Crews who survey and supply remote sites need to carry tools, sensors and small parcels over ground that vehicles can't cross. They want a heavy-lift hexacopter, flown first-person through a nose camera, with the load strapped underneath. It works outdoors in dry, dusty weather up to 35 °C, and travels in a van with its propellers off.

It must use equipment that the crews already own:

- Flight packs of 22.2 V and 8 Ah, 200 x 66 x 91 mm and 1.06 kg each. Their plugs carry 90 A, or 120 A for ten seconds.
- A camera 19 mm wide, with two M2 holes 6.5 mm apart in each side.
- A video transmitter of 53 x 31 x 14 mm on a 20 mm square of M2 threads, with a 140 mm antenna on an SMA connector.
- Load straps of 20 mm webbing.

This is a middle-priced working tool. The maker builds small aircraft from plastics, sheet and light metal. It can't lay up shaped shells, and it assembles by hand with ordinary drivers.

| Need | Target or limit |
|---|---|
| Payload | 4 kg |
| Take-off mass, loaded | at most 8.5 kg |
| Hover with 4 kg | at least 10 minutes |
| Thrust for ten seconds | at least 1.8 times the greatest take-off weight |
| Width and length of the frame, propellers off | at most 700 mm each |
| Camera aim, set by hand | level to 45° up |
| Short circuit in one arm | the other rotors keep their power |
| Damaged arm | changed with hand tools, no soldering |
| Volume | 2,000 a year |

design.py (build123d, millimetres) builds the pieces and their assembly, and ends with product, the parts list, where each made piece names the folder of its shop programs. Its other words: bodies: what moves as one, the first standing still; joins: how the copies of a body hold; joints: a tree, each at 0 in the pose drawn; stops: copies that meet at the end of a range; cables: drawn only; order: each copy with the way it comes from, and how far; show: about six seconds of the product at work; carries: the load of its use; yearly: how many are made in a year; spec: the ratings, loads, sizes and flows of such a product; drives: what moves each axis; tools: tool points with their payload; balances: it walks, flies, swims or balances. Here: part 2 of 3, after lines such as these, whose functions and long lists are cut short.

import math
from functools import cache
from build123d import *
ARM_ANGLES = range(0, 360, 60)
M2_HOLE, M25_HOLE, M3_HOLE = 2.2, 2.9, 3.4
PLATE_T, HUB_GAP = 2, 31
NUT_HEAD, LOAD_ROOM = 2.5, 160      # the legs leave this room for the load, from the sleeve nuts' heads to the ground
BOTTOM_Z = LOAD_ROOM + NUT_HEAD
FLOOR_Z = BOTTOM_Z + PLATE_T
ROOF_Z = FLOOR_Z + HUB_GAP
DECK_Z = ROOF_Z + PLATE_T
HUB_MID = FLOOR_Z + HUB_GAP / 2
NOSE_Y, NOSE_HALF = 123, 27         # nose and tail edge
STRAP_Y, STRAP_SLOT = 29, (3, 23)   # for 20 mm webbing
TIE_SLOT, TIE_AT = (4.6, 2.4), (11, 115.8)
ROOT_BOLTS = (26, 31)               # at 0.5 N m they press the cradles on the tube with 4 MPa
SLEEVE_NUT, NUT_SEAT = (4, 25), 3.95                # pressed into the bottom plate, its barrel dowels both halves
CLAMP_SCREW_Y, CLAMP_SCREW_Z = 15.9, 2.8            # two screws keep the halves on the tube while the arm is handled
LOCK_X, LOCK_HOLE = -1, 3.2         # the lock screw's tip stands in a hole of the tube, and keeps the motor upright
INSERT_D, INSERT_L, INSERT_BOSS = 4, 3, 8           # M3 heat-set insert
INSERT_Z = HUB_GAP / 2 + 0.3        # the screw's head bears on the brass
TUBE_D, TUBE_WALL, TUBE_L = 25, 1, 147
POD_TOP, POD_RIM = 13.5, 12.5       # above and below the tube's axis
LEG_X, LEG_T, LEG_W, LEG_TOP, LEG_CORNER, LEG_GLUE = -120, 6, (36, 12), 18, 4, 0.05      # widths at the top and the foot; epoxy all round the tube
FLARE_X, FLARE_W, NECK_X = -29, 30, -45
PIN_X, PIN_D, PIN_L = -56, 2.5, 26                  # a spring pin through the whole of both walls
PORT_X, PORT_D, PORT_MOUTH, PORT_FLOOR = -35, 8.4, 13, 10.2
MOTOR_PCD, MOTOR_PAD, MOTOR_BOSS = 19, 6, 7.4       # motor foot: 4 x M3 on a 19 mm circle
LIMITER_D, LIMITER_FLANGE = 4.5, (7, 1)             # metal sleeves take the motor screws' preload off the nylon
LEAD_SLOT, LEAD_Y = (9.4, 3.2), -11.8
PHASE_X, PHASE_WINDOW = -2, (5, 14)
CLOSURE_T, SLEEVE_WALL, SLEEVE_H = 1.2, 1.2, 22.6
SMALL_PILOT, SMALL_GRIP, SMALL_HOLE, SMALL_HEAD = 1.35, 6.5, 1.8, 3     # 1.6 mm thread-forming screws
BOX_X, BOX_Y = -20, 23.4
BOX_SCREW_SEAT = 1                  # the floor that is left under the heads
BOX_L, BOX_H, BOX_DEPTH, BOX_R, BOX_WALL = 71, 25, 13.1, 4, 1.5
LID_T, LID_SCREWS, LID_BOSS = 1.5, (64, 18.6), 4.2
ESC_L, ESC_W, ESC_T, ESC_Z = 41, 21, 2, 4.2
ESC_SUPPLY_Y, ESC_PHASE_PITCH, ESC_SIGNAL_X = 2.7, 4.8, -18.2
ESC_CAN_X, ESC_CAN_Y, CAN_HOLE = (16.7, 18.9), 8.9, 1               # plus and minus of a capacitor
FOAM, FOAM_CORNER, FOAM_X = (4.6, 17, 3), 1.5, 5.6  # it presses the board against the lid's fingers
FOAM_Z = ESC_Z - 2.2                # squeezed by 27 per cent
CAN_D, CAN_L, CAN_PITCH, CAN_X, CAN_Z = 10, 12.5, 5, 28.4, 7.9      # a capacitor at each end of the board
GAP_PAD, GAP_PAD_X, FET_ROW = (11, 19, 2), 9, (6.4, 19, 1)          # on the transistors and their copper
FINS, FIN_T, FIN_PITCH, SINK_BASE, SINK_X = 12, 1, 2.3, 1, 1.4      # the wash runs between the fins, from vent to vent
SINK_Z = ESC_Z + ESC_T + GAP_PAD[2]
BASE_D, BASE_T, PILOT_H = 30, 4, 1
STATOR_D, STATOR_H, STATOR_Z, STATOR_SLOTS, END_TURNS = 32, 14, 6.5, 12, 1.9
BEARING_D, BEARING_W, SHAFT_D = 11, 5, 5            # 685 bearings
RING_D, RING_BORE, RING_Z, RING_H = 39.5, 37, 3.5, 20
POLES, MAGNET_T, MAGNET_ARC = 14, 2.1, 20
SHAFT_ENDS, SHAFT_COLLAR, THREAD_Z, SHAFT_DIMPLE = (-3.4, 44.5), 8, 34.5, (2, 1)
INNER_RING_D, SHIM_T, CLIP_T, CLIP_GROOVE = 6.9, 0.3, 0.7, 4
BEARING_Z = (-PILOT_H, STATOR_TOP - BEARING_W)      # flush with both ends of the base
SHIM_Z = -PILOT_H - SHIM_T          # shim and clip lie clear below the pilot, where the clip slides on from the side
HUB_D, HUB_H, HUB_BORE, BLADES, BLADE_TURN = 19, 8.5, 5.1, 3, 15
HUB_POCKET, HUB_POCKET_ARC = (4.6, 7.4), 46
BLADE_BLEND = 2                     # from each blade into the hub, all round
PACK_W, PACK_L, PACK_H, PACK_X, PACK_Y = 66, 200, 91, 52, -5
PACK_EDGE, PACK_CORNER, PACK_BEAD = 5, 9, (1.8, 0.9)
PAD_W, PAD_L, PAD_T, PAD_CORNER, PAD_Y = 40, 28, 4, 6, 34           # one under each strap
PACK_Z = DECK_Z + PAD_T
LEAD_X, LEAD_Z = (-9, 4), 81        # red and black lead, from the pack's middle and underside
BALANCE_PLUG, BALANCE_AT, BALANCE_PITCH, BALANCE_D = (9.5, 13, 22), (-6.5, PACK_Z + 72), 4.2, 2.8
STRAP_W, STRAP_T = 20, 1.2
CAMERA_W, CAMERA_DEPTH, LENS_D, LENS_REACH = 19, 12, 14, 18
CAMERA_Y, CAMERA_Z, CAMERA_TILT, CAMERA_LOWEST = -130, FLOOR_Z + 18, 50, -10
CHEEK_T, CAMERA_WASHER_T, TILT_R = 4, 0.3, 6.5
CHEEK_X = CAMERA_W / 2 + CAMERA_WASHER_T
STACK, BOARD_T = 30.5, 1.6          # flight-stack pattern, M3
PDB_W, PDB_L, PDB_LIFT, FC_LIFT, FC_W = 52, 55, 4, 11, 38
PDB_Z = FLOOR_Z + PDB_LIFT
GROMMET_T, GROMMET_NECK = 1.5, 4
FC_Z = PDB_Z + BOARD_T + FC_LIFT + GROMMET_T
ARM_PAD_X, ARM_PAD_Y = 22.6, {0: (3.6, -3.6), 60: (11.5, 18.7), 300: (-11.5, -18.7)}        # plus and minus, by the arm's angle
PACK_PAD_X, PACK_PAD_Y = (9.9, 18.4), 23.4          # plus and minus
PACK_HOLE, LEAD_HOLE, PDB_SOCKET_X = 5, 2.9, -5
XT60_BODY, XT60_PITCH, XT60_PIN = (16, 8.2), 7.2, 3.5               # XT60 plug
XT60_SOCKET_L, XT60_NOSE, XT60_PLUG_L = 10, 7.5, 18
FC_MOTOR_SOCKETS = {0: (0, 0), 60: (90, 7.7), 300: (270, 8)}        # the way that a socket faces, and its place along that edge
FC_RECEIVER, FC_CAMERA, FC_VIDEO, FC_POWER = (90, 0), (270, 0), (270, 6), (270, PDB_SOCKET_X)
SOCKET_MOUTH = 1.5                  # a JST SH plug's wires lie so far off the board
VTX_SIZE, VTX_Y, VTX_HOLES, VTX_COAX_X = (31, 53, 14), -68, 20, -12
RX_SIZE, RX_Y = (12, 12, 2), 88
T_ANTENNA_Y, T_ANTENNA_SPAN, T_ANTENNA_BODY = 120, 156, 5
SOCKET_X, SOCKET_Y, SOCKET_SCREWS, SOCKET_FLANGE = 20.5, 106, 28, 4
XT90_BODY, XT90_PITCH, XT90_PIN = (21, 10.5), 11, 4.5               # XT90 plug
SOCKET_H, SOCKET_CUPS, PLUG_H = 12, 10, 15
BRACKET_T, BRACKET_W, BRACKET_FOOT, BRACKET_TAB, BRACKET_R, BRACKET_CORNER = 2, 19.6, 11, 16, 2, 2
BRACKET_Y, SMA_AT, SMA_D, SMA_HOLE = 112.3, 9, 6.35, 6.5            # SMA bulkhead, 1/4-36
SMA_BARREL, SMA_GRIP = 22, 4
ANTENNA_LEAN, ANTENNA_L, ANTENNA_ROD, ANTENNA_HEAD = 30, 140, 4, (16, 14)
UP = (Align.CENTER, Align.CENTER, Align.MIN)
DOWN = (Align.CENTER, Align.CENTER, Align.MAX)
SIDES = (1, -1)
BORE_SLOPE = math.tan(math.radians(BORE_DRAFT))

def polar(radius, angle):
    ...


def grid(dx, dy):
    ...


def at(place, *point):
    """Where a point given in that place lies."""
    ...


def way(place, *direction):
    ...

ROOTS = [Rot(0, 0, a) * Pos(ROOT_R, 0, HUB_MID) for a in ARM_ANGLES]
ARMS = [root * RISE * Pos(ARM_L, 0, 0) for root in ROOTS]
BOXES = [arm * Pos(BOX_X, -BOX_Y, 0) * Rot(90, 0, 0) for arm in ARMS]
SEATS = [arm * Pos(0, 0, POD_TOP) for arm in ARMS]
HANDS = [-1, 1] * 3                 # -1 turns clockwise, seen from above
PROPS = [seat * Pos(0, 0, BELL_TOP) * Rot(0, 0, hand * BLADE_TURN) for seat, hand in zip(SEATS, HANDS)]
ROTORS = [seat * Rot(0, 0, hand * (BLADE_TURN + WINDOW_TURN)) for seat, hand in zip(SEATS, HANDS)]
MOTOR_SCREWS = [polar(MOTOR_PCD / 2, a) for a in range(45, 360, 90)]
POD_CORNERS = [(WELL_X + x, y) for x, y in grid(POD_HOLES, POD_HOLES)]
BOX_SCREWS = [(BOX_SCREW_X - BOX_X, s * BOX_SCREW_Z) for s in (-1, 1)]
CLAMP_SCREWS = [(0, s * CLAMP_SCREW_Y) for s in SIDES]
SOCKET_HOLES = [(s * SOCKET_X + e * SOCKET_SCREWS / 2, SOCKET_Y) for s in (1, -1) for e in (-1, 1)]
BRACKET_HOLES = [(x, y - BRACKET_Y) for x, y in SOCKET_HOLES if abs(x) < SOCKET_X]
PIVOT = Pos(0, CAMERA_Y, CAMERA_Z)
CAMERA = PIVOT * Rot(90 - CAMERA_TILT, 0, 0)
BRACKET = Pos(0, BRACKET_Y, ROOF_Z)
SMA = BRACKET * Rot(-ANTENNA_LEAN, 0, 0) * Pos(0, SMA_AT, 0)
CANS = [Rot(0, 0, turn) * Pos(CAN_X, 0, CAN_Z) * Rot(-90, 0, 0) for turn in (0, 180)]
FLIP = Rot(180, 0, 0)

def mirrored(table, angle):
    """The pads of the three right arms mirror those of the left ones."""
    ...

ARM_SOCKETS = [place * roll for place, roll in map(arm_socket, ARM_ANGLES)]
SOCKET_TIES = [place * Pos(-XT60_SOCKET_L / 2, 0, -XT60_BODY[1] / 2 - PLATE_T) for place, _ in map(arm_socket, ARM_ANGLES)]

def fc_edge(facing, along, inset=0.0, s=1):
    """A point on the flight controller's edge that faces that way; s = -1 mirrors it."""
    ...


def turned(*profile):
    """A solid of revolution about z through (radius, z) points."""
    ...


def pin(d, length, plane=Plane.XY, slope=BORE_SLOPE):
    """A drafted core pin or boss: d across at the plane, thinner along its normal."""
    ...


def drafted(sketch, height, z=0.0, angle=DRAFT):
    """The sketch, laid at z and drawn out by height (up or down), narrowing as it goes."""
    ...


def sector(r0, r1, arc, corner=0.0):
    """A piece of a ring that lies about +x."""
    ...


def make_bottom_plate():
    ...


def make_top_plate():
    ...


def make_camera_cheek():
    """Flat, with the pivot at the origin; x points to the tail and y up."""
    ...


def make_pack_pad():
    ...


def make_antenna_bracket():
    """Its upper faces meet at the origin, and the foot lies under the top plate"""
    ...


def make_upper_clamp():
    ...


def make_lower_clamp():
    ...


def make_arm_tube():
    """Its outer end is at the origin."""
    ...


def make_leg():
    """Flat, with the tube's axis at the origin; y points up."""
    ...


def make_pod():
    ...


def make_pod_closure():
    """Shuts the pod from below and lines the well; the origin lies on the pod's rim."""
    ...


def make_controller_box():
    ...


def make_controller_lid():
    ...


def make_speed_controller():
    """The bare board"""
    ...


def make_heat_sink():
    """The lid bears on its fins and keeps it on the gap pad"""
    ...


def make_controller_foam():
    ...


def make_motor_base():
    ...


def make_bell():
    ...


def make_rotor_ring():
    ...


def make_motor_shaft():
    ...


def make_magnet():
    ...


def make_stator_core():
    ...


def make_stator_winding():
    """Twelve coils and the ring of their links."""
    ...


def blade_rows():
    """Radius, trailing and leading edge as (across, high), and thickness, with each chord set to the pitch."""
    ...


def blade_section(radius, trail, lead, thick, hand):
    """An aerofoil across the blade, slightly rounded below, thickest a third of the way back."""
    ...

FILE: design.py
def make_propeller(hand):
    blade = Solid.make_loft([blade_section(*row, hand) for row in blade_rows()])
    spare = 2 * BLADE_BLEND             # the blends run out over both ends of the hub, which is then cut to height
    with BuildPart() as propeller:
        add(pin(HUB_D + 2 * spare * BORE_SLOPE, HUB_H + 2 * spare, Plane.XY.offset(-spare).rotated((0, 0, 180 / BLADES))))
        with PolarLocations(0, BLADES):
            add(blade)
        hub = propeller.faces().filter_by(GeomType.CONE)[0]
        fillet([edge for root in hub.inner_wires() for edge in root.edges()], BLADE_BLEND)
        with Locations(Pos(0, 0, HUB_H), FLIP):
            Cylinder(HUB_D / 2 + BLADE_BLEND, 2 * spare, align=UP, mode=Mode.SUBTRACT)
        fillet(propeller.faces().sort_by_distance((0, 0, HUB_H))[0].edges(), 0.8)
        with PolarLocations(0, 2 * BLADES, start_angle=30):
            add(drafted(sector(*HUB_POCKET, HUB_POCKET_ARC, 0.6), HUB_H - 2.5), mode=Mode.SUBTRACT)
        with Locations((0, 0, HUB_H)):
            Hole(HUB_BORE / 2, HUB_H)                   # 5 mm propeller shaft
    return propeller.part


@cache
def make_clockwise_propeller():
    return make_propeller(-1)


@cache
def make_anticlockwise_propeller():
    return make_propeller(1)


# ================================================================ boards
@cache
def make_distribution_board():
    """The bare board"""
    with BuildPart() as board:
        with BuildSketch():
            RectangleRounded(PDB_W, PDB_L, 2)
            with GridLocations(STACK, STACK, 2, 2):
                Circle(1.6, mode=Mode.SUBTRACT)
            with Locations([(s * ARM_PAD_X, y) for s in (-1, 1) for pair in ARM_PAD_Y.values() for y in pair]):
                Circle(LEAD_HOLE / 2, mode=Mode.SUBTRACT)
            with Locations([(s * x, PACK_PAD_Y) for s in (-1, 1) for x in PACK_PAD_X]):
                Circle(PACK_HOLE / 2, mode=Mode.SUBTRACT)
        extrude(amount=BOARD_T)
    return board.part


@cache
def make_flight_controller():
    """The bare board"""
    with BuildPart() as board:
        with BuildSketch():
            RectangleRounded(FC_W, FC_W, 3)
            with GridLocations(STACK, STACK, 2, 2):
                Circle(GROMMET_NECK / 2, mode=Mode.SUBTRACT)
        extrude(amount=BOARD_T)
    return board.part


# ================================================================ bought units
@cache
def make_pack():
    """Hard-cased 6S pack; the origin lies under its middle."""
    with BuildPart() as pack:
        with BuildSketch() as plan:
            Rectangle(PACK_W, PACK_L)
            chamfer(plan.vertices(), PACK_CORNER)
        extrude(amount=PACK_H)
        chamfer(pack.edges().filter_by(Plane.XY), PACK_EDGE)
        fillet(pack.edges(), 2.5)
        with BuildSketch(Plane.XZ.offset(PACK_L / 2)) as grip:      # barrel-shaped recess in the front
            with BuildLine():
                for s in (-1, 1):
                    ThreePointArc((-20 * s, 47 + 25 * s), (0, 47 + 31 * s), (20 * s, 47 + 25 * s))
                    ThreePointArc((20 * s, 47 + 25 * s), (21 * s, 47), (20 * s, 47 - 25 * s))
            make_face()
            fillet(grip.vertices(), 6)
        extrude(amount=-2.5, taper=25, mode=Mode.SUBTRACT)
        with BuildSketch(Plane.XZ.offset(PACK_L / 2)):              # a bead round it
            offset(grip.sketch_local, PACK_BEAD[0])
            add(grip.sketch_local, mode=Mode.SUBTRACT)
        extrude(amount=PACK_BEAD[1])
        fillet(pack.faces().sort_by(Axis.Y)[0].edges(), PACK_BEAD[1] - 0.1)
        with BuildSketch(Plane.XZ.offset(-PACK_L / 2 - 1)):         # boot round the main leads
            with Locations((0, LEAD_Z)):
                RectangleRounded(28, 11, 4)
        extrude(amount=8)
    return pack.part


@cache
def make_balance_plug():
    thick, long, high = BALANCE_PLUG
    with BuildPart() as plug:
        Box(thick - 2, long, high - 2)
        with Locations((0, long / 2 - 1, 0)):
            Box(thick, 2, high)
        with GridLocations(thick - 2, 0, 2, 1), Locations((0, 0, high / 2 - 2), (0, 0, 2 - high / 2)):
            Box(2, long, 1.2)
        with Locations([(0, -long / 2, k * BALANCE_PITCH) for k in range(-2, 3)]):
            Box(2, 8, 1.8, mode=Mode.SUBTRACT)
    return plug.part


def make_strap(bulge):
    """Drawn tight round a pack and under the deck; +x is the pack's outer side, where bulge leaves room for the balance lead."""
    side, flat, under = PACK_W / 2, PACK_W / 2 - PACK_EDGE, -PAD_T - PLATE_T
    over = [(side + bulge, 57), (side + bulge, 81)] if bulge else []
    path = [(flat, under), (flat, 0), (side, PACK_EDGE), *over, (side, PACK_H - PACK_EDGE), (flat, PACK_H), (-flat, PACK_H),
            (-side, PACK_H - PACK_EDGE), (-side, PACK_EDGE), (-flat, 0), (-flat, under)]
    with BuildPart() as strap:
        with BuildSketch(Plane.XZ):
            Polygon(*path, align=None)
            offset(amount=STRAP_T)
            with Locations((-side - STRAP_T, 26)):      # hook-and-loop lap and buckle
                Rectangle(2 * STRAP_T, 36)
            with Locations((-side - 2 * STRAP_T, 44)):
                Circle(2.2)
            Polygon(*path, align=None, mode=Mode.SUBTRACT)
        extrude(amount=STRAP_W / 2, both=True)
    return strap.part


@cache
def make_power_socket():
    """XT90 panel socket; its flange lies on z = 0, and a sheath covers its solder cups."""
    with BuildPart() as socket:
        with BuildSketch():
            RectangleRounded(SOCKET_SCREWS + 7, 12, 3)
            with GridLocations(SOCKET_SCREWS, 0, 2, 1):
                Circle(1.25, mode=Mode.SUBTRACT)
        extrude(amount=SOCKET_FLANGE)
        with BuildSketch(Plane.XY.offset(-SOCKET_CUPS)):
            RectangleRounded(*XT90_BODY, 2)
        extrude(amount=SOCKET_H + SOCKET_CUPS)
        extrude(xt90_key(0).moved(Pos(0, 0, SOCKET_H)), -9, mode=Mode.SUBTRACT)
        with GridLocations(XT90_PITCH, 0, 2, 1):
            Cylinder(XT90_PIN / 2, SOCKET_H - 1, align=UP)
    return socket.part


def xt90_key(play):
    """The plug's nose, keyed by two cut corners on the minus side; plus is the pin at +x."""
    with BuildSketch() as key:
        Rectangle(XT90_BODY[0] - 2.4 - play, XT90_BODY[1] - 2.4 - play)
        chamfer(key.vertices().group_by(Axis.X)[0], 2)
    return key.sketch


@cache
def make_power_plug():
    with BuildPart() as plug:
        with BuildSketch():
            RectangleRounded(*XT90_BODY, 2)
        extrude(amount=PLUG_H)
        with Locations([(0, s * XT90_BODY[1] / 2, z) for s in (-1, 1) for z in (4, 7, 10)]):       # grip
            Box(12, 1, 1.2, mode=Mode.SUBTRACT)
        extrude(xt90_key(0.2), -8.8)
        with GridLocations(XT90_PITCH, 0, 2, 1):
            Cylinder(XT90_PIN / 2, 9, align=DOWN, mode=Mode.SUBTRACT)
    return plug.part


def xt60_key(inset):
    """Across the plug, which lies along x: keyed by two cut corners on the minus side; plus is the pin at +y."""
    with BuildSketch(Plane.YZ) as key:
        Rectangle(XT60_BODY[0] - 2 * inset, XT60_BODY[1] - 2 * inset)
        chamfer(key.vertices().group_by(Axis.X)[0], 2.4 - 0.6 * inset)
    return key.sketch


@cache
def make_arm_socket():
    """The live half of an XT60, with its contacts sunk in the nose"""
    with BuildPart() as socket:
        extrude(xt60_key(0), -XT60_SOCKET_L)
        extrude(xt60_key(1.2), XT60_NOSE)
        with Locations(Plane.YZ), GridLocations(XT60_PITCH, 0, 2, 1):
            Cylinder(XT60_PIN / 2, XT60_NOSE, align=UP, mode=Mode.SUBTRACT)
    return socket.part


@cache
def make_arm_plug():
    """The other half, with its pins in a shroud"""
    with BuildPart() as plug:
        extrude(xt60_key(0), XT60_PLUG_L)
        extrude(xt60_key(1.1), XT60_NOSE + 0.3, mode=Mode.SUBTRACT)
        with Locations(Plane.YZ.offset(1)), GridLocations(XT60_PITCH, 0, 2, 1):
            Cylinder(XT60_PIN / 2, XT60_NOSE, align=UP)
        with Locations([(x, 0, s * XT60_BODY[1] / 2) for s in SIDES for x in (10, 12.5, 15)]):      # grip
            Box(1.2, 9, 1, mode=Mode.SUBTRACT)
    return plug.part


@cache
def make_gap_pad():
    """As it lies: the putty fills the step between the copper and the transistors"""
    with BuildPart() as pad:
        Box(*GAP_PAD, align=UP)
        with Locations((GAP_PAD[0] / 2, 0, 0)):
            Box(*FET_ROW, align=(Align.MAX, Align.CENTER, Align.MIN), mode=Mode.SUBTRACT)
    return pad.part


@cache
def make_capacitor():
    """The can alone; its two wires leave toward +z."""
    with BuildPart() as can:
        Cylinder(CAN_D / 2, CAN_L)
        fillet(can.edges().filter_by(GeomType.CIRCLE), 0.6)
    return can.part


@cache
def make_camera():
    """19 mm micro camera; it looks along z, and its pivot is the x axis."""
    with BuildPart() as camera:
        Box(CAMERA_W, CAMERA_W, CAMERA_DEPTH)
        chamfer(camera.edges().filter_by(Axis.Z), 0.5)
        add(turned((0, 0), (7.5, 0), (7.5, 8.5), (6, 8.5), (6, 12), (LENS_D / 2, 13), (LENS_D / 2, LENS_REACH - 2), (0, LENS_REACH - 2)))
        for s in (-1, 1):
            with Locations(Plane.YZ.offset(s * (CAMERA_W / 2 - 2.5))), Locations((0, 0), (TILT_R, 0)):
                Cylinder(1, 5, mode=Mode.SUBTRACT)
    return camera.part


@cache
def make_lens():
    with BuildPart() as lens:
        with BuildSketch(Plane.XZ):
            with BuildLine():
                Polyline((0, 2.4), (0, 0), (5, 0), (5, 1.2))
                RadiusArc((5, 1.2), (0, 2.4), -11.1)
            make_face()
        revolve(axis=Axis.Z)
    return lens.part


@cache
def make_lens_ring():
    return turned((5, 0), (LENS_D / 2, 0), (LENS_D / 2, 1.5), (LENS_D / 2 - 0.5, 2), (5, 2))


@cache
def make_video_transmitter():
    """Board in a finned heat sink, on four feet."""
    wide, long, high = VTX_SIZE
    with BuildPart() as unit:
        with BuildSketch(Plane.XY.offset(2)):
            RectangleRounded(wide, long, 2)
        extrude(amount=high - 2)
        with Locations((0, 0, high)), GridLocations(3.8, 0, 7, 1):
            Box(2.2, long, 5, align=DOWN, mode=Mode.SUBTRACT)
        with GridLocations(VTX_HOLES, VTX_HOLES, 2, 2):
            Cylinder(2.5, 2, align=UP)
            Cylinder(1, 5.5, align=UP, mode=Mode.SUBTRACT)
        with Locations(Pos(VTX_COAX_X, long / 2, 5.5) * Rot(90, 0, 0)):     # MMCX socket
            Cylinder(1.8, 6)
        with Locations((6, long / 2, 5.5)):
            Box(9, 4, 3.5)
    return unit.part


@cache
def make_receiver():
    """On its foam tape."""
    with BuildPart() as unit:
        Box(*RX_SIZE, align=UP)
        with Locations((0, -1, RX_SIZE[2])):
            Box(5, 5, 0.9, align=UP)
        with Locations((0, 4.2, RX_SIZE[2])):
            Cylinder(1.1, 1.4, align=UP)
    return unit.part


@cache
def make_receiver_antenna():
    with BuildPart() as antenna:
        Box(30, T_ANTENNA_BODY, T_ANTENNA_BODY)
        with Locations((0, -5, 0)):
            Box(6, 8, T_ANTENNA_BODY)
        with Locations(Rot(0, 90, 0)):
            Cylinder(1.5, T_ANTENNA_SPAN)
            with Locations([(0, 0, s * (T_ANTENNA_SPAN / 2 - 5)) for s in (-1, 1)]):
                Cylinder(1.9, 10)
    return antenna.part


def make_tie(wide, tall):
    """Round the plate and what lies on it; the origin is under the plate."""
    high = PLATE_T + tall
    with BuildPart() as tie:
        with BuildSketch(Plane.YZ):
            with Locations((0, high / 2)):
                RectangleRounded(wide + 2, high + 2, 1)
                Rectangle(wide, high, mode=Mode.SUBTRACT)
        extrude(amount=1.25, both=True)
        with Locations((0, 0, high + 0.5)):
            Box(4.4, 4.4, 3.4, align=UP)
    return tie.part


def hexagon(across, z0, z1):
    with BuildPart() as prism:
        with BuildSketch(Plane.XY.offset(z0)):
            RegularPolygon(across / 2, 6, major_radius=False)
        extrude(amount=z1 - z0)
    return prism.part


@cache
def make_sma_bulkhead():
    with BuildPart() as jack:
        add(hexagon(8, -2, 0))
        add(turned((0, -8), (1.6, -8), (1.6, -4), (2.6, -4), (2.6, 0), (SMA_D / 2, 0), (SMA_D / 2, SMA_BARREL + BRACKET_T), (0, SMA_BARREL + BRACKET_T)))
    return jack.part


@cache
def make_video_antenna():
    d, high = ANTENNA_HEAD
    neck = ANTENNA_L - high
    with BuildPart() as antenna:
        add(hexagon(8, 0, 8))
        add(turned((0, 8), (3.2, 8), (3.2, 14), (ANTENNA_ROD / 2, 18), (ANTENNA_ROD / 2, neck - 6), (3.5, neck - 5), (4, neck), (d / 2 - 1.2, neck), (d / 2, neck + 1.2),
                   (d / 2, ANTENNA_L - 1.2), (d / 2 - 1.2, ANTENNA_L), (0, ANTENNA_L)))
        Cylinder(SMA_D / 2, SMA_GRIP, align=UP, mode=Mode.SUBTRACT)
    return antenna.part


# ================================================================ standard parts
def shank(d, length, point=0.12):
    return [(0, -length), (d / 2 - point * d, -length), (d / 2, point * d - length), (d / 2, 0)]


def make_button_screw(d, length):
    head, high = {2.5: (4.7, 1.4), 3: (5.7, 1.65)}[d]
    with BuildPart() as screw:
        with BuildSketch(Plane.XZ):
            with BuildLine():
                Polyline((0.4 * d, high), (0, high), *shank(d, length), (head / 2, 0), (head / 2, 0.25))
                RadiusArc((head / 2, 0.25), (0.4 * d, high), -head / 2)
            make_face()
        revolve(axis=Axis.Z)
        add(hexagon(d - 1, high - 1, high), mode=Mode.SUBTRACT)
    return screw.part


def make_cap_screw(d, length):
    head, key = {2: (3.8, 1.5), 3: (5.5, 2.5)}[d]
    with BuildPart() as screw:
        add(turned(*shank(d, length), (head / 2, 0), (head / 2, 0.9 * d), (head / 2 - 0.1 * d, d), (0, d)))
        add(hexagon(key, 0.45 * d, d), mode=Mode.SUBTRACT)
    return screw.part


def cross_recess(size, top):
    with BuildPart() as cross:
        with Locations((0, 0, top)), PolarLocations(0, 2, angular_range=180):
            Box(size, size / 4, size / 3, align=DOWN)
    return cross.part


def make_tapping_screw(d, length):
    head, high = 1.9 * d, 0.83 * d
    with BuildPart() as screw:
        add(turned((0, -length), (0.1 * d, -length), (d / 2, 0.8 * d - length), (d / 2, 0), (head / 2, 0), (head / 2, 0.58 * high), (head / 3, high), (0, high)))
        add(cross_recess(d, high), mode=Mode.SUBTRACT)
    return screw.part


def make_small_screw():
    with BuildPart() as screw:
        add(turned(*shank(1.6, 6)[:3], (0.8, 0.8 - SMALL_HEAD / 2), (SMALL_HEAD / 2, 0), (0, 0)))
        add(cross_recess(1.6, 0), mode=Mode.SUBTRACT)
    return screw.part


def make_nut(d, across, high, insert=0.0, flange=0.0):
    with BuildPart() as nut:
        add(hexagon(across, 0, high))
        add(turned((0, 0), (across / 2, 0), (0.6 * across, 0.06 * across), (0.6 * across, high - 0.06 * across), (across / 2, high), (0, high)), mode=Mode.INTERSECT)
        if insert:
            add(turned((0, high), (0.47 * across, high), (0.4 * across, high + insert), (0, high + insert)))
        if flange:
            add(turned((0, 0), (flange / 2, 0), (flange / 2, 0.8), (across / 2 - 0.2, 1.6), (0, 1.6)))
        Cylinder(d / 2, high + insert, align=UP, mode=Mode.SUBTRACT)
    return nut.part


def make_sleeve_nut():
    d, length = SLEEVE_NUT
    with BuildPart() as nut:
        add(turned((0, -1), (1.5, -1), (1.5, -length), (d / 2 - 0.2, -length), (d / 2, 0.2 - length), (d / 2, 0), (3.3, 0), (3.3, NUT_HEAD - 0.7), (2.6, NUT_HEAD), (0, NUT_HEAD)))
        add(hexagon(2.5, 0.6, NUT_HEAD), mode=Mode.SUBTRACT)
    return nut.part


def make_ring(bore, outside, high):
    """Washers, spacers, inserts and the rings of a bearing."""
    return turned((bore / 2, 0), (outside / 2, 0), (outside / 2, high), (bore / 2, high))


def make_standoff():
    with BuildPart() as standoff:
        add(hexagon(5.5, 0, FC_LIFT))
        Cylinder(1.5, FC_LIFT, align=UP, mode=Mode.SUBTRACT)
    return standoff.part


def make_grommet():
    top = 2 * GROMMET_T + BOARD_T
    return turned((1.5, 0), (3, 0), (3, GROMMET_T), (GROMMET_NECK / 2, GROMMET_T), (GROMMET_NECK / 2, top - GROMMET_T), (3, top - GROMMET_T), (3, top), (1.5, top))


def make_shaft_clip():
    with BuildPart() as clip:
        with BuildSketch():
            Circle(4.5)
            Circle(CLIP_GROOVE / 2, mode=Mode.SUBTRACT)
            Polygon((0, -1.7), (1.5, -1.7), (5, -2.6), (5, 2.6), (1.5, 1.7), (0, 1.7), align=None, mode=Mode.SUBTRACT)
        extrude(amount=CLIP_T)
    return clip.part


def make_cross_pin():
    r, end = PIN_D / 2, PIN_L / 2
    return turned((0.6, -end), (r - 0.2, -end), (r, 0.5 - end), (r, end - 0.5), (r - 0.2, end), (0.6, end))


def make_motor_sleeve():
    """Its end lies in the motor's seat."""
    flange, thick = LIMITER_FLANGE
    return turned((1.6, 0), (1.6, -MOTOR_PAD), (flange / 2, -MOTOR_PAD), (flange / 2, thick - MOTOR_PAD), (LIMITER_D / 2, thick - MOTOR_PAD), (LIMITER_D / 2, -0.2), (LIMITER_D / 2 - 0.2, 0))


# ================================================================ assembly
PACKS = [Pos(s * PACK_X, PACK_Y, PACK_Z) for s in SIDES]
SOCKETS = [Pos(s * SOCKET_X, SOCKET_Y, DECK_Z) * Rot(0, 0, 90 + 90 * s) for s in SIDES]       # plus lies inboard on both
TIE_SPAN = NOSE_Y - TIE_AT[1] - TIE_SLOT[1] / 2
STACK_HOLES = grid(STACK, STACK)
CAMERA_HOLES = [CAMERA * Pos(0, y, 0) * Rot(0, 90 * s, 0) for s in SIDES for y in (0, TILT_R)]

if __name__ == "__main__":
    stack_screw, clamp_bolt, lock_screw, socket_screw, bracket_screw = (make_button_screw(*size) for size in ((3, 30), (3, 16), (3, 5), (2.5, 6), (2.5, 8)))
    motor_screw, camera_screw, transmitter_screw = make_cap_screw(3, 10), make_cap_screw(2, 8), make_cap_screw(2, 6)
    box_screw, small_screw, sleeve_nut, lock_insert = make_tapping_screw(2.2, 6.5), make_small_screw(), make_sleeve_nut(), make_ring(3, INSERT_D, -INSERT_L)
    lock_nut, propeller_nut, sma_nut = make_nut(3, 5.5, 2.4, 1.6), make_nut(5, 8, 4.7, 1.5, 11.8), make_nut(SMA_D, 8, 1.6)
    inner_ring, outer_ring = make_ring(SHAFT_D, INNER_RING_D, BEARING_W), make_ring(INNER_RING_D + 0.4, BEARING_D, BEARING_W)
    shim, camera_washer, spacer = make_ring(SHAFT_D + 0.1, INNER_RING_D, SHIM_T), make_ring(M2_HOLE, 5, CAMERA_WASHER_T), make_ring(3.2, 6, PDB_LIFT)
    standoff, grommet, shaft_clip, cross_pin = make_standoff(), make_grommet(), make_shaft_clip(), make_cross_pin()
    shaft_spacer = make_ring(SHAFT_D + 0.1, INNER_RING_D, BEARING_Z[1] - BEARING_Z[0] - BEARING_W)
    clamp_screw, motor_sleeve, cable_tie, socket_tie = make_tapping_screw(2.2, 9.5), make_motor_sleeve(), make_tie(TIE_SPAN, T_ANTENNA_BODY), make_tie(*XT60_BODY)
    front_strap, rear_strap = make_strap(0), make_strap(BALANCE_D + 0.4)
    assembly = Compound(children=[
        Pos(0, 0, BOTTOM_Z) * make_bottom_plate(),  # Bottom plate-1
        Pos(0, 0, ROOF_Z) * make_top_plate(),  # Top plate-1
        *[root * FLIP * make_lower_clamp() for root in ROOTS],  # Lower clamp
        *[root * make_upper_clamp() for root in ROOTS],  # Upper clamp
        *[root * Pos(LOCK_X, 0, INSERT_Z) * lock_insert for root in ROOTS],  # Lock insert
        *[root * Pos(LOCK_X, 0, INSERT_Z) * lock_screw for root in ROOTS],  # Lock screw
        *[root * Pos(x, y, CLAMP_SCREW_Z) * clamp_screw for root in ROOTS for x, y in CLAMP_SCREWS],  # Clamp screw
        *[root * Pos(x, y, DECK_Z - HUB_MID) * clamp_bolt for root in ROOTS for x, y in grid(*ROOT_BOLTS)],  # Clamp bolt
        *[root * Pos(x, y, BOTTOM_Z - HUB_MID) * FLIP * sleeve_nut for root in ROOTS for x, y in grid(*ROOT_BOLTS)],  # Clamp nut

        *[arm * Pos(NECK_X, 0, 0) * make_arm_tube() for arm in ARMS],  # Arm tube
        *[arm * Pos(LEG_X - LEG_T / 2, 0, 0) * Plane.YZ.location * make_leg() for arm in ARMS],  # Leg
        *[arm * make_pod() for arm in ARMS],  # Pod
        *[arm * Pos(PIN_X, 0, 0) * Rot(90, 0, 0) * cross_pin for arm in ARMS],  # Cross pin
        *[arm * Pos(0, 0, -POD_RIM) * make_pod_closure() for arm in ARMS],  # Pod closure
        *[arm * Pos(x, y, -POD_RIM - CLOSURE_T) * FLIP * small_screw for arm in ARMS for x, y in POD_CORNERS],  # Closure screw
        *[box * make_controller_box() for box in BOXES],  # Controller box
        *[box * Pos(x, y, BOX_SCREW_SEAT) * box_screw for box in BOXES for x, y in BOX_SCREWS],  # Box screw
        *[box * Pos(FOAM_X, 0, FOAM_Z) * make_controller_foam() for box in BOXES],  # Controller foam
        *[box * can * make_capacitor() for box in BOXES for can in CANS],  # Capacitor
        *[box * Pos(0, 0, ESC_Z) * make_speed_controller() for box in BOXES],  # Speed controller
        *[box * Pos(GAP_PAD_X, 0, ESC_Z + ESC_T) * make_gap_pad() for box in BOXES],  # Gap pad
        *[box * Pos(SINK_X, 0, SINK_Z) * make_heat_sink() for box in BOXES],  # Heat sink
        *[box * Pos(0, 0, BOX_DEPTH) * make_controller_lid() for box in BOXES],  # Controller lid
        *[box * Pos(x, y, BOX_DEPTH + LID_T) * small_screw for box in BOXES for x, y in grid(*LID_SCREWS)],  # Lid screw
        *[seat * make_motor_base() for seat in SEATS],  # Motor base
        *[seat * Pos(x, y, 0) * motor_sleeve for seat in SEATS for x, y in MOTOR_SCREWS],  # Motor sleeve
        *[seat * Pos(x, y, -MOTOR_PAD) * FLIP * motor_screw for seat in SEATS for x, y in MOTOR_SCREWS],  # Motor screw
        *[seat * Pos(0, 0, STATOR_Z) * make_stator_core() for seat in SEATS],  # Stator core
        *[seat * Pos(0, 0, STATOR_Z) * make_stator_winding() for seat in SEATS],  # Stator winding
        *[seat * Pos(0, 0, z) * outer_ring for seat in SEATS for z in BEARING_Z],  # Bearing outer ring
        *[seat * Pos(0, 0, z) * inner_ring for seat in SEATS for z in BEARING_Z],  # Bearing inner ring
        *[rotor * make_motor_shaft() for rotor in ROTORS],  # Motor shaft
        *[rotor * make_bell() for rotor in ROTORS],  # Bell
        *[rotor * Pos(0, 0, RING_Z) * make_rotor_ring() for rotor in ROTORS],  # Rotor ring
        *[rotor * Pos(0, 0, STATOR_Z) * Rot(0, 0, 360 / POLES * k) * make_magnet() for rotor in ROTORS for k in range(POLES)],  # Magnet
        *[seat * Pos(0, 0, BEARING_Z[0] + BEARING_W) * shaft_spacer for seat in SEATS],  # Shaft spacer
        *[seat * Pos(0, 0, SHIM_Z) * shim for seat in SEATS],  # Shaft shim
        *[seat * Pos(0, 0, SHIM_Z - CLIP_T) * shaft_clip for seat in SEATS],  # Shaft clip
        *[prop * make_clockwise_propeller() for prop in PROPS[0::2]],  # Clockwise propeller
        *[prop * make_anticlockwise_propeller() for prop in PROPS[1::2]],  # Anticlockwise propeller
        *[prop * Pos(0, 0, HUB_H) * propeller_nut for prop in PROPS],  # Propeller nut
        *[Pos(x, y, BOTTOM_Z) * FLIP * stack_screw for x, y in STACK_HOLES],  # Stack screw
        *[Pos(x, y, FLOOR_Z) * spacer for x, y in STACK_HOLES],  # Stack spacer
        Pos(0, 0, PDB_Z) * make_distribution_board(),  # Distribution board-1
        *[Pos(x, y, PDB_Z + BOARD_T) * standoff for x, y in STACK_HOLES],  # Stack standoff
        *[Pos(x, y, FC_Z - GROMMET_T) * grommet for x, y in STACK_HOLES],  # Stack grommet
        Pos(0, 0, FC_Z) * make_flight_controller(),  # Flight controller-1
        *[Pos(x, y, FC_Z + BOARD_T + GROMMET_T) * lock_nut for x, y in STACK_HOLES],  # Stack nut
        *[socket * make_arm_socket() for socket in ARM_SOCKETS],  # Arm socket
        *[socket * make_arm_plug() for socket in ARM_SOCKETS],  # Arm plug
        *[tie * socket_tie for tie in SOCKET_TIES],  # Socket tie
        Pos(0, VTX_Y, FLOOR_Z) * make_video_transmitter(),  # Video transmitter-1
        *[Pos(x, VTX_Y + y, BOTTOM_Z) * FLIP * transmitter_screw for x, y in grid(VTX_HOLES, VTX_HOLES)],  # Transmitter screw
        Pos(0, RX_Y, FLOOR_Z) * make_receiver(),  # Receiver-1
        Pos(0, T_ANTENNA_Y, FLOOR_Z + T_ANTENNA_BODY / 2) * make_receiver_antenna(),  # Receiver antenna-1
        *[Pos(s * TIE_AT[0], NOSE_Y - TIE_SPAN / 2, BOTTOM_Z) * cable_tie for s in SIDES],  # Cable tie
        *[PIVOT * Pos(x, 0, 0) * Plane.YZ.location * make_camera_cheek() for x in (CHEEK_X, -CHEEK_X - CHEEK_T)],  # Camera cheek
        CAMERA * make_camera(),  # Camera-1
        CAMERA * Pos(0, 0, LENS_REACH - 2) * make_lens(),  # Lens-1
        CAMERA * Pos(0, 0, LENS_REACH - 2) * make_lens_ring(),  # Lens ring-1
        *[hole * Pos(0, 0, CAMERA_W / 2) * camera_washer for hole in CAMERA_HOLES],  # Camera washer
        *[hole * Pos(0, 0, CHEEK_X + CHEEK_T) * camera_screw for hole in CAMERA_HOLES],  # Camera screw
        BRACKET * make_antenna_bracket(),  # Antenna bracket-1
        SMA * Pos(0, 0, -BRACKET_T) * make_sma_bulkhead(),  # Antenna bulkhead-1
        SMA * sma_nut,  # Bulkhead nut-1
        SMA * Pos(0, 0, SMA_BARREL - SMA_GRIP) * make_video_antenna(),  # Video antenna-1
        *[socket * make_power_socket() for socket in SOCKETS],  # Power socket
        *[Pos(x, y, ROOF_Z) * FLIP * socket_screw for x, y in SOCKET_HOLES if abs(x) > SOCKET_X],  # Socket screw
        *[BRACKET * Pos(x, y, -BRACKET_T) * FLIP * bracket_screw for x, y in BRACKET_HOLES],  # Bracket screw
        *[socket * Pos(0, 0, SOCKET_H) * make_power_plug() for socket in SOCKETS],  # Power plug
        *[Pos(x, y, DECK_Z) * make_pack_pad() for x, y in grid(2 * PACK_X, 2 * PAD_Y)],  # Pack pad
        *[pack * make_pack() for pack in PACKS],  # Pack
        *[Pos(s * (PACK_X + (PACK_W + BALANCE_PLUG[0]) / 2), *BALANCE_AT) * make_balance_plug() for s in SIDES],  # Balance plug
        *[Pos(s * PACK_X, -STRAP_Y, PACK_Z) * Rot(0, 0, 90 - 90 * s) * front_strap for s in SIDES],  # Front strap
        *[Pos(s * PACK_X, STRAP_Y, PACK_Z) * Rot(0, 0, 90 - 90 * s) * rear_strap for s in SIDES],  # Rear strap
    ])


# ================================================================ product
def copies(name, first, last=None):
    return [f"{name}-{k}" for k in range(first, (last or first) + 1)]


def of_arm(name, arm, each=1):
    """The copies of a piece that belong to one arm (0 to 5)."""
    return copies(name, arm * each + 1, (arm + 1) * each)


def thread(male, d, pitch, start, end):
    return {"male": male, "d": d, "pitch": pitch, "from": list(start), "to": list(end)}


def made(folder, material, finish, **more):
    return {"folder": folder, "material": material, "finish": finish, **more}


def unit(name, material, finish, grams, **more):
    return {"bought": name, "material": material, "finish": finish, "grams": grams, **more}


def standard(name, finish="blackened steel"):
    return {"bought": name, "finish": finish}


CARBON, NYLON = ("phenolic laminate", "#222224 plastic"), ("PA6-GF30", "#1c1c1d plastic")
STATOR = "wound stator 3214 for a brushless motor, 12 slots, 900 rpm/V, 25 V 1930 W"
PACK = "lithium-polymer battery pack 6S 22.2 V 8000 mAh 75C, with balance lead"
CAMERA_UNIT = "analogue FPV camera 19 x 19, 2.1 mm lens, 5 to 20 V 0.6 W"
SMALL_SCREW = unit("countersunk thread-forming screw 1.6 x 6", "bolt steel 23MnB4", "blackened steel", 0.1, threads=[thread(True, 1.6, -0.64, (0, 0, -0.7), (0, 0, -6))])
STRAP = unit("hook-and-loop pack strap 20 mm with buckle", "fabric", "#191919 plastic", 7, flexible=True)
TIE = unit("cable tie 2.5 x 100", "PA6", "black plastic", 0.2, flexible=True)
SMA_PITCH = 0.706

# Every screw that goes into metal and has no lock nut is set with medium thread locker.
pieces = {
    "Bottom plate": made("bottom_plate", *CARBON),
    "Top plate": made("top_plate", *CARBON),
    "Camera cheek": made("camera_cheek", *CARBON),
    "Arm tube": made("arm_tube", "phenolic laminate", "#333336 plastic"),
    "Leg": made("leg", *CARBON),
    "Lower clamp": made("lower_clamp", *NYLON),
    "Upper clamp": made("upper_clamp", *NYLON),
    "Pod": made("pod", *NYLON),
    "Pod closure": made("pod_closure", *NYLON),
    "Controller box": made("controller_box", *NYLON),
    "Controller lid": made("controller_lid", *NYLON),
    "Clockwise propeller": made("clockwise_propeller", "PA6-GF30", "#38383a plastic"),
    "Anticlockwise propeller": made("anticlockwise_propeller", "PA6-GF30", "#38383a plastic"),
    "Motor base": made("motor_base", "aluminium 6061-T6", "black anodised",
                       threads=[thread(False, 3, 0.5, (x, y, 0), (x, y, BASE_T)) for x, y in MOTOR_SCREWS]),
    "Bell": made("bell", "aluminium 6061-T6", "black anodised"),
    "Rotor ring": made("rotor_ring", "mild steel S235", "blackened steel"),
    "Motor shaft": made("motor_shaft", "stainless steel 420", "stainless steel", threads=[thread(True, 5, 0.8, (0, 0, THREAD_Z), (0, 0, SHAFT_ENDS[1]))]),
    "Antenna bracket": made("antenna_bracket", "aluminium 5052-H32", "black anodised"),
    "Heat sink": made("heat_sink", "aluminium 6063-T6", "black anodised"),
    "Pack pad": made("pack_pad", "rubber EPDM", "black rubber"),
    "Controller foam": made("controller_foam", "foam", "black rubber"),
    "Speed controller": made("speed_controller", "FR4", "green plastic"),
    "Distribution board": made("distribution_board", "FR4", "blue plastic"),
    "Flight controller": made("flight_controller", "FR4", "blue plastic"),
    "Capacitor": unit("polymer capacitor 470 uF 35 V, 14 milliohm, 10 x 12.5", "aluminium 1050-H14", "aluminium", 1.4),
    "Gap pad": unit("thermal putty pad 11 x 19, 6 W/mK, insulating, self-adhesive", "silicone", "grey plastic", 0.9),
    "Stator core": unit(STATOR, "electrical steel M270-35A", "#4d5a50 paint", 33),
    "Stator winding": unit(STATOR, "copper", "copper", 21),
    "Magnet": unit("arc magnet 48SH, 14 x 6 x 2.1", "neodymium", "nickel", 1.35),
    "Bearing inner ring": standard("BEARING 685", "steel"),
    "Bearing outer ring": standard("BEARING 685", "steel"),
    "Shaft shim": unit("shim washer 5 x 7 x 0.3", "brass C260", "brass", 0.05),         # picked from 0.1 to 0.5 for an end play under 0.1
    "Shaft spacer": unit("spacer sleeve 5.1 x 6.9 x 11.5", "aluminium 6061-T6", "aluminium", 0.5),      # between the inner rings
    "Shaft clip": standard("DIN6799 4"),
    "Propeller nut": unit("flanged nylon-insert lock nut M5", "stainless steel 304", "stainless steel", 1.8, threads=[thread(False, 5, 0.8, (0, 0, 0), (0, 0, 4.7))]),
    "Motor screw": standard("ISO4762 M3x10"),
    "Clamp bolt": standard("ISO7380 M3x16", "zinc steel"),
    "Clamp nut": unit("sleeve nut M3, barrel 4 x 25, knurled under the head, hexagon socket", "aluminium 7075-T6", "black anodised", 0.65,
                      threads=[thread(False, 3, 0.5, (0, 0, -SLEEVE_NUT[1]), (0, 0, 10 - SLEEVE_NUT[1]))]),
    "Clamp screw": standard("TAPPING 2.2x9.5"),
    "Motor sleeve": unit("flanged compression limiter M3, 4.5 x 6, knurled", "aluminium 6061-T6", "aluminium", 0.2),
    "Lock insert": standard("INSERT M3x3", "brass"),
    "Lock screw": standard("ISO7380 M3x5", "zinc steel"),
    "Box screw": standard("TAPPING 2.2x6.5"),
    "Cross pin": unit("coiled spring pin ISO 8750, 2.5 x 26", "stainless spring steel 301", "blackened steel", 0.7),
    "Closure screw": SMALL_SCREW,
    "Lid screw": SMALL_SCREW,
    "Stack screw": standard("ISO7380 M3x30", "zinc steel"),
    "Stack nut": standard("ISO10511 M3", "zinc steel"),
    "Stack spacer": unit("nylon spacer 3.2 x 6 x 4", "PA6", "black plastic", 0.1),
    "Stack standoff": unit("nylon hexagon standoff M3 x 11, tapped through", "PA6", "black plastic", 0.25, threads=[thread(False, 3, 0.5, (0, 0, 0), (0, 0, FC_LIFT))]),
    "Stack grommet": unit("silicone damping grommet M3", "silicone", "blue plastic", 0.1),
    "Video transmitter": unit("video transmitter 5.8 GHz 3 W with heat sink, 7 to 28 V", "aluminium 6063-T6", "black anodised", 19,
                              threads=[thread(False, 2, 0.4, (x, y, 0), (x, y, 5)) for x, y in grid(VTX_HOLES, VTX_HOLES)]),
    "Transmitter screw": standard("ISO4762 M2x6"),
    "Receiver": unit("radio receiver 915 MHz, 5 V 0.3 W, on foam tape", "FR4", "green plastic", 0.6),
    "Receiver antenna": unit("T antenna 915 MHz", "PVC", "black plastic", 3.5),
    "Cable tie": TIE,
    "Socket tie": TIE,
    "Camera": unit(CAMERA_UNIT, "ABS", "#2c2c2e plastic", 5.2,
                   threads=[thread(False, 2, 0.4, (s * CAMERA_W / 2, y, 0), (s * (CAMERA_W / 2 - 4.5), y, 0)) for s in SIDES for y in (0, TILT_R)]),
    "Lens": unit(CAMERA_UNIT, "glass", "#9a6aa0 plastic", 0.5),
    "Lens ring": unit(CAMERA_UNIT, "aluminium 6061-T6", "aluminium", 0.3),
    "Camera washer": standard("NYLON M2", "black plastic"),
    "Camera screw": standard("ISO4762 M2x8"),
    "Antenna bulkhead": unit("SMA bulkhead jack of the MMCX adapter lead", "brass C360", "brass", 4,
                             threads=[thread(True, SMA_D, SMA_PITCH, (0, 0, BRACKET_T), (0, 0, BRACKET_T + SMA_BARREL))]),
    "Bulkhead nut": unit("SMA nut 1/4-36", "brass C360", "brass", 0.4, threads=[thread(False, SMA_D, SMA_PITCH, (0, 0, 0), (0, 0, 1.6))]),
    "Video antenna": unit("video antenna 5.8 GHz, 140 mm, SMA", "ABS", "#262628 plastic", 10, threads=[thread(False, SMA_D, SMA_PITCH, (0, 0, 0), (0, 0, SMA_GRIP))]),
    "Power socket": unit("XT90 panel socket connector, 90 A, 120 A for 10 s, with sheath and two M2.5 brass inserts", "PA6", "yellow plastic", 8,
                         threads=[thread(False, 2.5, 0.45, (s * SOCKET_SCREWS / 2, 0, 0), (s * SOCKET_SCREWS / 2, 0, SOCKET_FLANGE)) for s in SIDES]),
    "Socket screw": standard("ISO7380 M2.5x6"),
    "Bracket screw": standard("ISO7380 M2.5x8"),
    "Power plug": unit("XT90 plug connector, 90 A, 120 A for 10 s", "PA6", "yellow plastic", 7),
    "Arm socket": unit("XT60 socket connector, 60 A, 80 A for 10 s", "PA6", "yellow plastic", 3.3),
    "Arm plug": unit("XT60 plug connector, 60 A, 80 A for 10 s", "PA6", "yellow plastic", 3.4),
    "Pack": unit(PACK, "ABS", "#151516 plastic", 1061),
    "Balance plug": unit(PACK, "PA6", "white plastic", 1),
    "Front strap": STRAP,
    "Rear strap": STRAP,
}

ARM_NUMBERS = range(len(ARM_ANGLES))
ROTOR_NAMES = ["left rotor", "rear left rotor", "rear right rotor", "right rotor", "front right rotor", "front left rotor"]
PROPELLERS = [f"{'Clockwise' if hand < 0 else 'Anticlockwise'} propeller-{k // 2 + 1}" for k, hand in enumerate(HANDS)]

bodies = {"frame": ["Bottom plate-1"], "camera": ["Camera-1", "Lens-1", "Lens ring-1", *copies("Camera screw", 1, 4), *copies("Camera washer", 1, 4)]}
joins = [["Receiver-1", "Bottom plate-1", "glue"],                  # by its foam tape
         *[[part, "Camera-1", "glue"] for part in ("Lens-1", "Lens ring-1")],       # fixed in the camera as it is sold
         *[[tie, held, "tie"] for tie in copies("Cable tie", 1, 2) for held in ("Receiver antenna-1", "Bottom plate-1")],
         *[[pad, "Top plate-1", "glue"] for pad in copies("Pack pad", 1, 4)],       # self-adhesive
         *[[nut, "Bottom plate-1", "press"] for nut in copies("Clamp nut", 1, 24)]]
for n in (1, 2):
    joins += [[f"Power plug-{n}", f"Power socket-{n}", "press"],    # held by its sprung contacts, and pulled by hand
              *[[f"{strap}-{n}", held, "tie"]                       # drawn tight through a buckle and shut by hook and loop
                for strap in ("Front strap", "Rear strap") for held in (f"Pack-{n}", "Top plate-1")]]
for k in ARM_NUMBERS:
    n = k + 1
    bodies[ROTOR_NAMES[k]] = [f"Motor shaft-{n}", f"Bell-{n}", f"Rotor ring-{n}", *of_arm("Magnet", k, POLES), *of_arm("Bearing inner ring", k, 2),
                              f"Shaft spacer-{n}", f"Shaft shim-{n}", f"Shaft clip-{n}", PROPELLERS[k], f"Propeller nut-{n}"]
    joins += [[f"Lock insert-{n}", f"Upper clamp-{n}", "press"],    # melted in, so that the nylon flows round its knurl
              [f"Leg-{n}", f"Arm tube-{n}", "glue"],
              [f"Pod-{n}", f"Arm tube-{n}", "glue"], [f"Cross pin-{n}", f"Pod-{n}", "press"], *[[sleeve, f"Pod-{n}", "press"] for sleeve in of_arm("Motor sleeve", k, 4)],
              *[[part, f"Controller box-{n}", "glue"] for part in (f"Controller foam-{n}", *of_arm("Capacitor", k, 2))],
              *[[f"Gap pad-{n}", part, "glue"] for part in (f"Heat sink-{n}", f"Speed controller-{n}")],
              [f"Arm plug-{n}", f"Arm socket-{n}", "press"],        # held by its sprung contacts, and pulled by hand
              *[[f"Socket tie-{n}", held, "tie"] for held in (f"Arm socket-{n}", "Bottom plate-1")],
              [f"Stator core-{n}", f"Motor base-{n}", "glue"], *[[ring, f"Motor base-{n}", "press"] for ring in of_arm("Bearing outer ring", k, 2)],
              [f"Motor shaft-{n}", f"Bell-{n}", "press"], [f"Bell-{n}", f"Rotor ring-{n}", "press"], [f"Shaft clip-{n}", f"Motor shaft-{n}", "snap"],
              *[[magnet, f"Rotor ring-{n}", "glue"] for magnet in of_arm("Magnet", k, POLES)]]

joints = [{"name": name, "type": "hinge", "on": "frame", "moves": name, "at": at(seat, 0, 0, 0), "axis": way(seat, 0, 0, 1)} for name, seat in zip(ROTOR_NAMES, SEATS)]
joints.append({"name": "camera tilt", "type": "hinge", "on": "frame", "moves": "camera", "at": PIVOT.position, "axis": [-1, 0, 0],
               "range": [CAMERA_LOWEST - CAMERA_TILT, 0], "holds_by": ["Camera washer-2", "Camera cheek-1"]})

# 900 rpm/V gives 0.0106 N m an ampere: 0.64 N m at the controller's 60 A, 0.69 at its 65 A peak, and 20,000 rpm at 22.2 V.
# The controller holds that peak by its own shunt. Its 17 W at 60 A leave by heat sink, board and leads at about 5 K/W.
drives = [{"joint": name, "by": [f"Stator core-{k + 1}", f"Rotor ring-{k + 1}"], "rated": 0.64, "peak": 0.69, "speed": 120000, "brake": False}
          for k, name in enumerate(ROTOR_NAMES)]


# ---------------------------------------------------------------- wiring
def lead(d, colour, *points):
    """Points are (place, position, direction), and lie on the frame unless a body's name comes first."""
    return {"d": d, "finish": f"{colour} plastic",
            "through": [[p[0] if len(p) > 3 else "frame", at(p[-3], *p[-2]), way(p[-3], *p[-1]).normalized()] for p in points]}


def cores(colours, *points):
    """A flat lead, its cores side by side along x at the 1 mm pitch of its plugs."""
    middle = (len(colours) - 1) / 2
    return [lead(CORE, colour, *((*p[:-2], Vector(p[-2]) + Vector(k - middle, 0, 0), p[-1]) for p in points)) for k, colour in enumerate(colours)]


HUB = Location()
X, Y, Z, BACK_X, BACK_Y, BACK_Z = (1, 0, 0), (0, 1, 0), (0, 0, 1), (-1, 0, 0), (0, -1, 0), (0, 0, -1)
MAIN_WIRE, PACK_WIRE, ARM_WIRE, PHASE_WIRE = 6.3, 5, 3.4, 2.4       # 8, 10, 14 and 16 AWG silicone wire
SIGNAL_WIRE, CORE, COAX, CAN_WIRE = 1.6, 0.9, 1.8, 1                # twisted three-core lead; 28 AWG core; RG178; a capacitor's sleeved wire
PDB_TOP, FC_TOP = PDB_Z + BOARD_T, FC_Z + BOARD_T


def fc_plug(facing, along, s=1, under=False):
    x, y = polar(1, facing)
    return HUB, (*fc_edge(facing, along, 0.5, s), FC_Z - SOCKET_MOUTH if under else FC_TOP + SOCKET_MOUTH), (s * x, y, 0)


def arm_leads(k):
    arm, box, seat, socket, angle = ARMS[k], BOXES[k], SEATS[k], ARM_SOCKETS[k], ARM_ANGLES[k]
    mouth, (s, pads) = NECK_X - TUBE_L, mirrored(ARM_PAD_Y, angle)
    left = math.copysign(1, way(socket, *Z).Z)          # 1 where the plus pin lies to the left of the arm's way
    leads = []
    for colour, y, pole in zip(("red", "black"), pads, SIDES):
        pin_y, outward = pole * XT60_PITCH / 2, (s, math.sin(math.radians(angle)) * abs(y) / 15, 0.7)
        leads.append(lead(ARM_WIRE, colour, (HUB, (s * ARM_PAD_X, y, PDB_TOP + ARM_WIRE / 2), outward), (socket, (-XT60_SOCKET_L, pin_y, 0), X)))
        leads.append(lead(ARM_WIRE, colour, (socket, (XT60_PLUG_L, pin_y, 0), X), (arm, (mouth + 2, 2.5 * pole * left, -5), X), (arm, (mouth + 50, 3 * pole * left, -1), X),
                          (arm, (PIN_X - 12, 3, 3.6 * pole), X), (arm, (PIN_X + 1, 3, 3.6 * pole), X), (arm, (PORT_X - 11, 3, 2.3 * pole), X),
                          (arm, (PORT_X, -8, 2.3 * pole), BACK_Y), (box, (PORT_X - BOX_X, ESC_SUPPLY_Y * pole, ESC_Z), Z)))
    s, (facing, along) = mirrored(FC_MOTOR_SOCKETS, angle)
    leads.append(lead(SIGNAL_WIRE, "white", fc_plug(facing, along, s), (arm, (mouth - 4, 0, 4), X), (arm, (mouth + 30, 0, 4), X),
                      (arm, (PIN_X, -2, 3), X), (arm, (PORT_X - 9, -2, 0), X), (arm, (PORT_X - 3, -8, 0), BACK_Y), (box, (ESC_SIGNAL_X, 0, ESC_Z), Z)))
    for x, level in ((0, 1), (-2.8, 0), (2.8, -1)):
        z = level * ESC_PHASE_PITCH
        leads.append(lead(PHASE_WIRE, "black", (seat, (x, LEAD_Y, STATOR_Z - END_TURNS), BACK_Z), (arm, (x, LEAD_Y, min(z + 12, POD_TOP)), BACK_Z),
                          (arm, (PHASE_X, -21.5, z), BACK_Y), (box, (PHASE_X - BOX_X, z, ESC_Z), Z)))
    for can, end in zip(CANS, SIDES):
        for colour, x, pole in zip(("red", "black"), ESC_CAN_X, SIDES):
            over = (end * (x + 3), end * (ESC_CAN_Y + 0.4), ESC_Z + ESC_T + 3.8 + 0.8 * pole)
            leads.append(lead(CAN_WIRE, colour, (box * can, (0, -pole * CAN_PITCH / 2, CAN_L / 2), Z), (box, (end * (CAN_X - 3.2), over[1], CAN_Z + 0.6 + 2.1 * pole), (-end, 0, 0.3 - 0.3 * pole)),
                              (box, over, (-end, 0, 0)), (box, (end * x, end * ESC_CAN_Y, ESC_Z + ESC_T), BACK_Z)))
    return leads


def pack_leads(s, socket):
    """Each lead meets its pin in the socket's own frame, so that both plugs have plus on their flat side."""
    pack_x, tail, leads = s * PACK_X, PACK_Y + PACK_L / 2, []
    for colour, exit_x, x, pole in zip(("red", "black"), LEAD_X, PACK_PAD_X, SIDES):
        start, pin_x = pack_x + s * exit_x, pole * XT90_PITCH / 2
        leads.append(lead(PACK_WIRE, colour, (HUB, (start, tail + 1, PACK_Z + LEAD_Z), (0, 1, 0.3)), (HUB, (start - s * 7, 126, PACK_Z + 63), (-0.5 * s, -0.15, -1)),
                          (socket, (pin_x, 0, SOCKET_H + PLUG_H), BACK_Z)))
        leads.append(lead(MAIN_WIRE, colour, (socket, (pin_x, 0, -SOCKET_CUPS), BACK_Z), (HUB, (s * (x + 1), SOCKET_Y - 21, FLOOR_Z + 4), (-0.2 * s, -1, 0)),
                          (HUB, (s * x, PACK_PAD_Y, PDB_TOP + MAIN_WIRE / 2), BACK_Y)))
    side, (plug_y, plug_z) = s * (PACK_X + PACK_W / 2 + BALANCE_D / 2 + 0.2), BALANCE_AT
    for k in range(-2, 3):
        z = plug_z - 3.5 + k * BALANCE_PITCH
        leads.append(lead(BALANCE_D, "red" if k == 2 else "black", (HUB, (pack_x + s * 14, tail, z + 4), (0.3 * s, 1, 0)), (HUB, (pack_x + s * 26, tail + 10, z + 3), (s, 0, -0.2)),
                          (HUB, (side + 2 * s, tail - 6, z - 2), (-0.1 * s, -1, -0.2)), (HUB, (side, STRAP_Y + STRAP_W / 2, z), BACK_Y), (HUB, (side, STRAP_Y - STRAP_W / 2, z), BACK_Y),
                          (HUB, (side + s * 2.6, plug_y + BALANCE_PLUG[1] / 2, z + 3.5), BACK_Y)))
    return leads


VTX_TAIL = VTX_Y + VTX_SIZE[1] / 2
# Rails and what hangs on them:
#   pack rail 22.2 V (25.2 V charged), 37 A in an empty hover and 120 A loaded: each pack -> 10 AWG -> XT90 -> 8 AWG -> its own 250 A of fuse -> ideal diode -> shunts -> six 80 A fuses.
#     Leads, fuses and board bear all six controllers' peak, 390 A, for 10 s. For the XT90s the flight controller limits the sum, by the shunts' signal, to 180 A, and to 240 A for 10 s,
#     which gives 28 N a rotor, twice the greatest weight; any one drive keeps its peak for steering.
#     Each 80 A fuse -> XT60 -> 14 AWG pair -> speed controller (60 A, 65 A peak, limited by its own shunt) -> three 16 AWG phase leads -> stator. A shorted arm opens its own fuse, and the flight controller lands on the other rotors.
#     Two capacitors share each controller's ripple, 16 A in a loaded hover. Motor, controller and plug are soldered together on the bench, and an arm is changed as one unit.
#     Flight packs have no cut-out of their own, and are matched within 0.1 V a cell before they are plugged in; the flight controller reads each ahead of its diode on a fused core, refuses to arm an unequal pair, and warns at 3.5 V a cell.
#   5 V, 3 A from the distribution board, through a diode that keeps USB off the pack rail: flight controller (ribbon, with both packs' voltages and current sense) and, through it, the receiver.
# 12 V, 3 A from the distribution board: camera and video transmitter, through the flight controller.
#   Each speed controller takes throttle and returns telemetry on a three-core lead from the flight controller; it has no encoder and no brake.
#   Stop: the radio's disarm switch or a lost link stops all six throttle signals; pulling both plugs isolates the aircraft.
cables = [*[wire for k in ARM_NUMBERS for wire in arm_leads(k)], *[wire for s, socket in zip(SIDES, SOCKETS) for wire in pack_leads(s, socket)],
          *cores(("orange", "orange", "black", "green", "black", "red", "black", "yellow", "yellow"), fc_plug(*FC_POWER, under=True), (HUB, (PDB_SOCKET_X, -34, FC_Z - SOCKET_MOUTH), BACK_Y),
                 (HUB, (PDB_SOCKET_X, -39, (FC_Z + PDB_TOP) / 2), BACK_Z), (HUB, (PDB_SOCKET_X, -34, PDB_TOP + SOCKET_MOUTH), Y), (HUB, (PDB_SOCKET_X, 0.5 - PDB_L / 2, PDB_TOP + SOCKET_MOUTH), Y)),
          *cores(("white", "yellow", "black", "red"), fc_plug(*FC_VIDEO, under=True), (HUB, (6, -29, FLOOR_Z + 11), (0, -1, -1.2)), (HUB, (6, VTX_TAIL + 2, FLOOR_Z + 5.5), BACK_Y)),
          *cores(("white", "yellow", "red", "black"), fc_plug(*FC_RECEIVER), (HUB, (0, 50, FC_TOP + 1), (0, 1, -0.3)), (HUB, (0, RX_Y - 5, FLOOR_Z + RX_SIZE[2] + CORE / 2), Y)),
          *cores(("red", "black", "yellow"), fc_plug(*FC_CAMERA), (HUB, (0, -85, FLOOR_Z + 20), BACK_Y), (HUB, (0, -106, FLOOR_Z + 11), (0, -1, -0.3)),
                 ("camera", CAMERA, (0, 0, -CAMERA_DEPTH / 2), Z)),
          lead(1.2, "black", (HUB, (0, RX_Y + 4.2, FLOOR_Z + 3.4), Y), (HUB, (0, T_ANTENNA_Y - 9, FLOOR_Z + T_ANTENNA_BODY / 2), Y)),
          lead(COAX, "black", (HUB, (VTX_COAX_X, VTX_TAIL + 3, FLOOR_Z + 5.5), Y), (HUB, (-14, -31, FLOOR_Z + 15), (-0.4, 0.2, 1)), (HUB, (-25, -12, ROOF_Z - 4), Y),
               (HUB, (-25, 12, ROOF_Z - 4), Y), (HUB, (0, 96, FLOOR_Z + 12), (0, 1, -0.2)), (SMA, (0, 0, -BRACKET_T - 8), Z))]


# ---------------------------------------------------------------- order of assembly
def put(names, place, direction, travel):
    return {"put": [names] if isinstance(names, str) else names, "from": way(place, *direction), "travel": travel}


def arm_steps(k):
    n, arm, box = k + 1, ARMS[k], BOXES[k]
    outer, inner = of_arm("Bearing outer ring", k, 2), of_arm("Bearing inner ring", k, 2)
    rotor = [{"put": [f"Bell-{n}"]}, put(f"Motor shaft-{n}", arm, BACK_Z, 30), put(f"Rotor ring-{n}", arm, BACK_Z, 30), put(of_arm("Magnet", k, POLES), arm, BACK_Z, 30)]
    motor = [{"put": [f"Motor base-{n}"]}, put([outer[0], inner[0]], arm, BACK_Z, 12), put(f"Shaft spacer-{n}", arm, Z, 30), put([outer[1], inner[1]], arm, Z, 12),
             put([f"Stator core-{n}", f"Stator winding-{n}"], arm, Z, 25), {"group": f"rotor {n}", "steps": rotor}, put(f"@rotor {n}", arm, Z, 35),
             put(f"Shaft shim-{n}", arm, BACK_Z, 8), put(f"Shaft clip-{n}", arm, BACK_X, 20)]
    clamp = [{"put": [f"Upper clamp-{n}"]}, hub_step(f"Lock insert-{n}", Z, 8)]
    return [{"put": [f"Pod-{n}"]}, put(of_arm("Motor sleeve", k, 4), arm, BACK_Z, 30),
            {"group": f"motor {n}", "steps": motor}, put(f"@motor {n}", arm, Z, 15), put(of_arm("Motor screw", k, 4), arm, BACK_Z, 35),
            put(f"Pod closure-{n}", arm, BACK_Z, 30), put(of_arm("Closure screw", k, 4), arm, BACK_Z, 12),
            put(f"Arm tube-{n}", arm, BACK_X, 30), put(f"Cross pin-{n}", arm, Y, 30),
            put(f"Leg-{n}", arm, BACK_X, 90),
            put(f"Controller box-{n}", box, Z, 20), put(of_arm("Box screw", k, 2), box, Z, 25),
            put([f"Controller foam-{n}", *of_arm("Capacitor", k, 2)], box, Z, 20), put(f"Speed controller-{n}", box, Z, 20),
            put(f"Gap pad-{n}", box, Z, 15), put(f"Heat sink-{n}", box, Z, 15), put(f"Controller lid-{n}", box, Z, 15), put(of_arm("Lid screw", k, 4), box, Z, 12),
            {"group": f"clamp {n}", "steps": clamp}, hub_step(f"@clamp {n}", Z, 20), hub_step(f"Lock screw-{n}", Z, 12),
            hub_step(f"Lower clamp-{n}", BACK_Z, 20), hub_step(of_arm("Clamp screw", k, 2), Z, 25)]


def hub_step(names, direction, travel):
    return put(names, HUB, direction, travel)


camera_steps = [{"put": ["Camera-1", "Lens-1", "Lens ring-1"]}]
for n, out in ((1, X), (2, BACK_X)):
    camera_steps += [hub_step(names, out, 15) for names in (copies("Camera washer", 2 * n - 1, 2 * n), f"Camera cheek-{n}", copies("Camera screw", 2 * n - 1, 2 * n))]
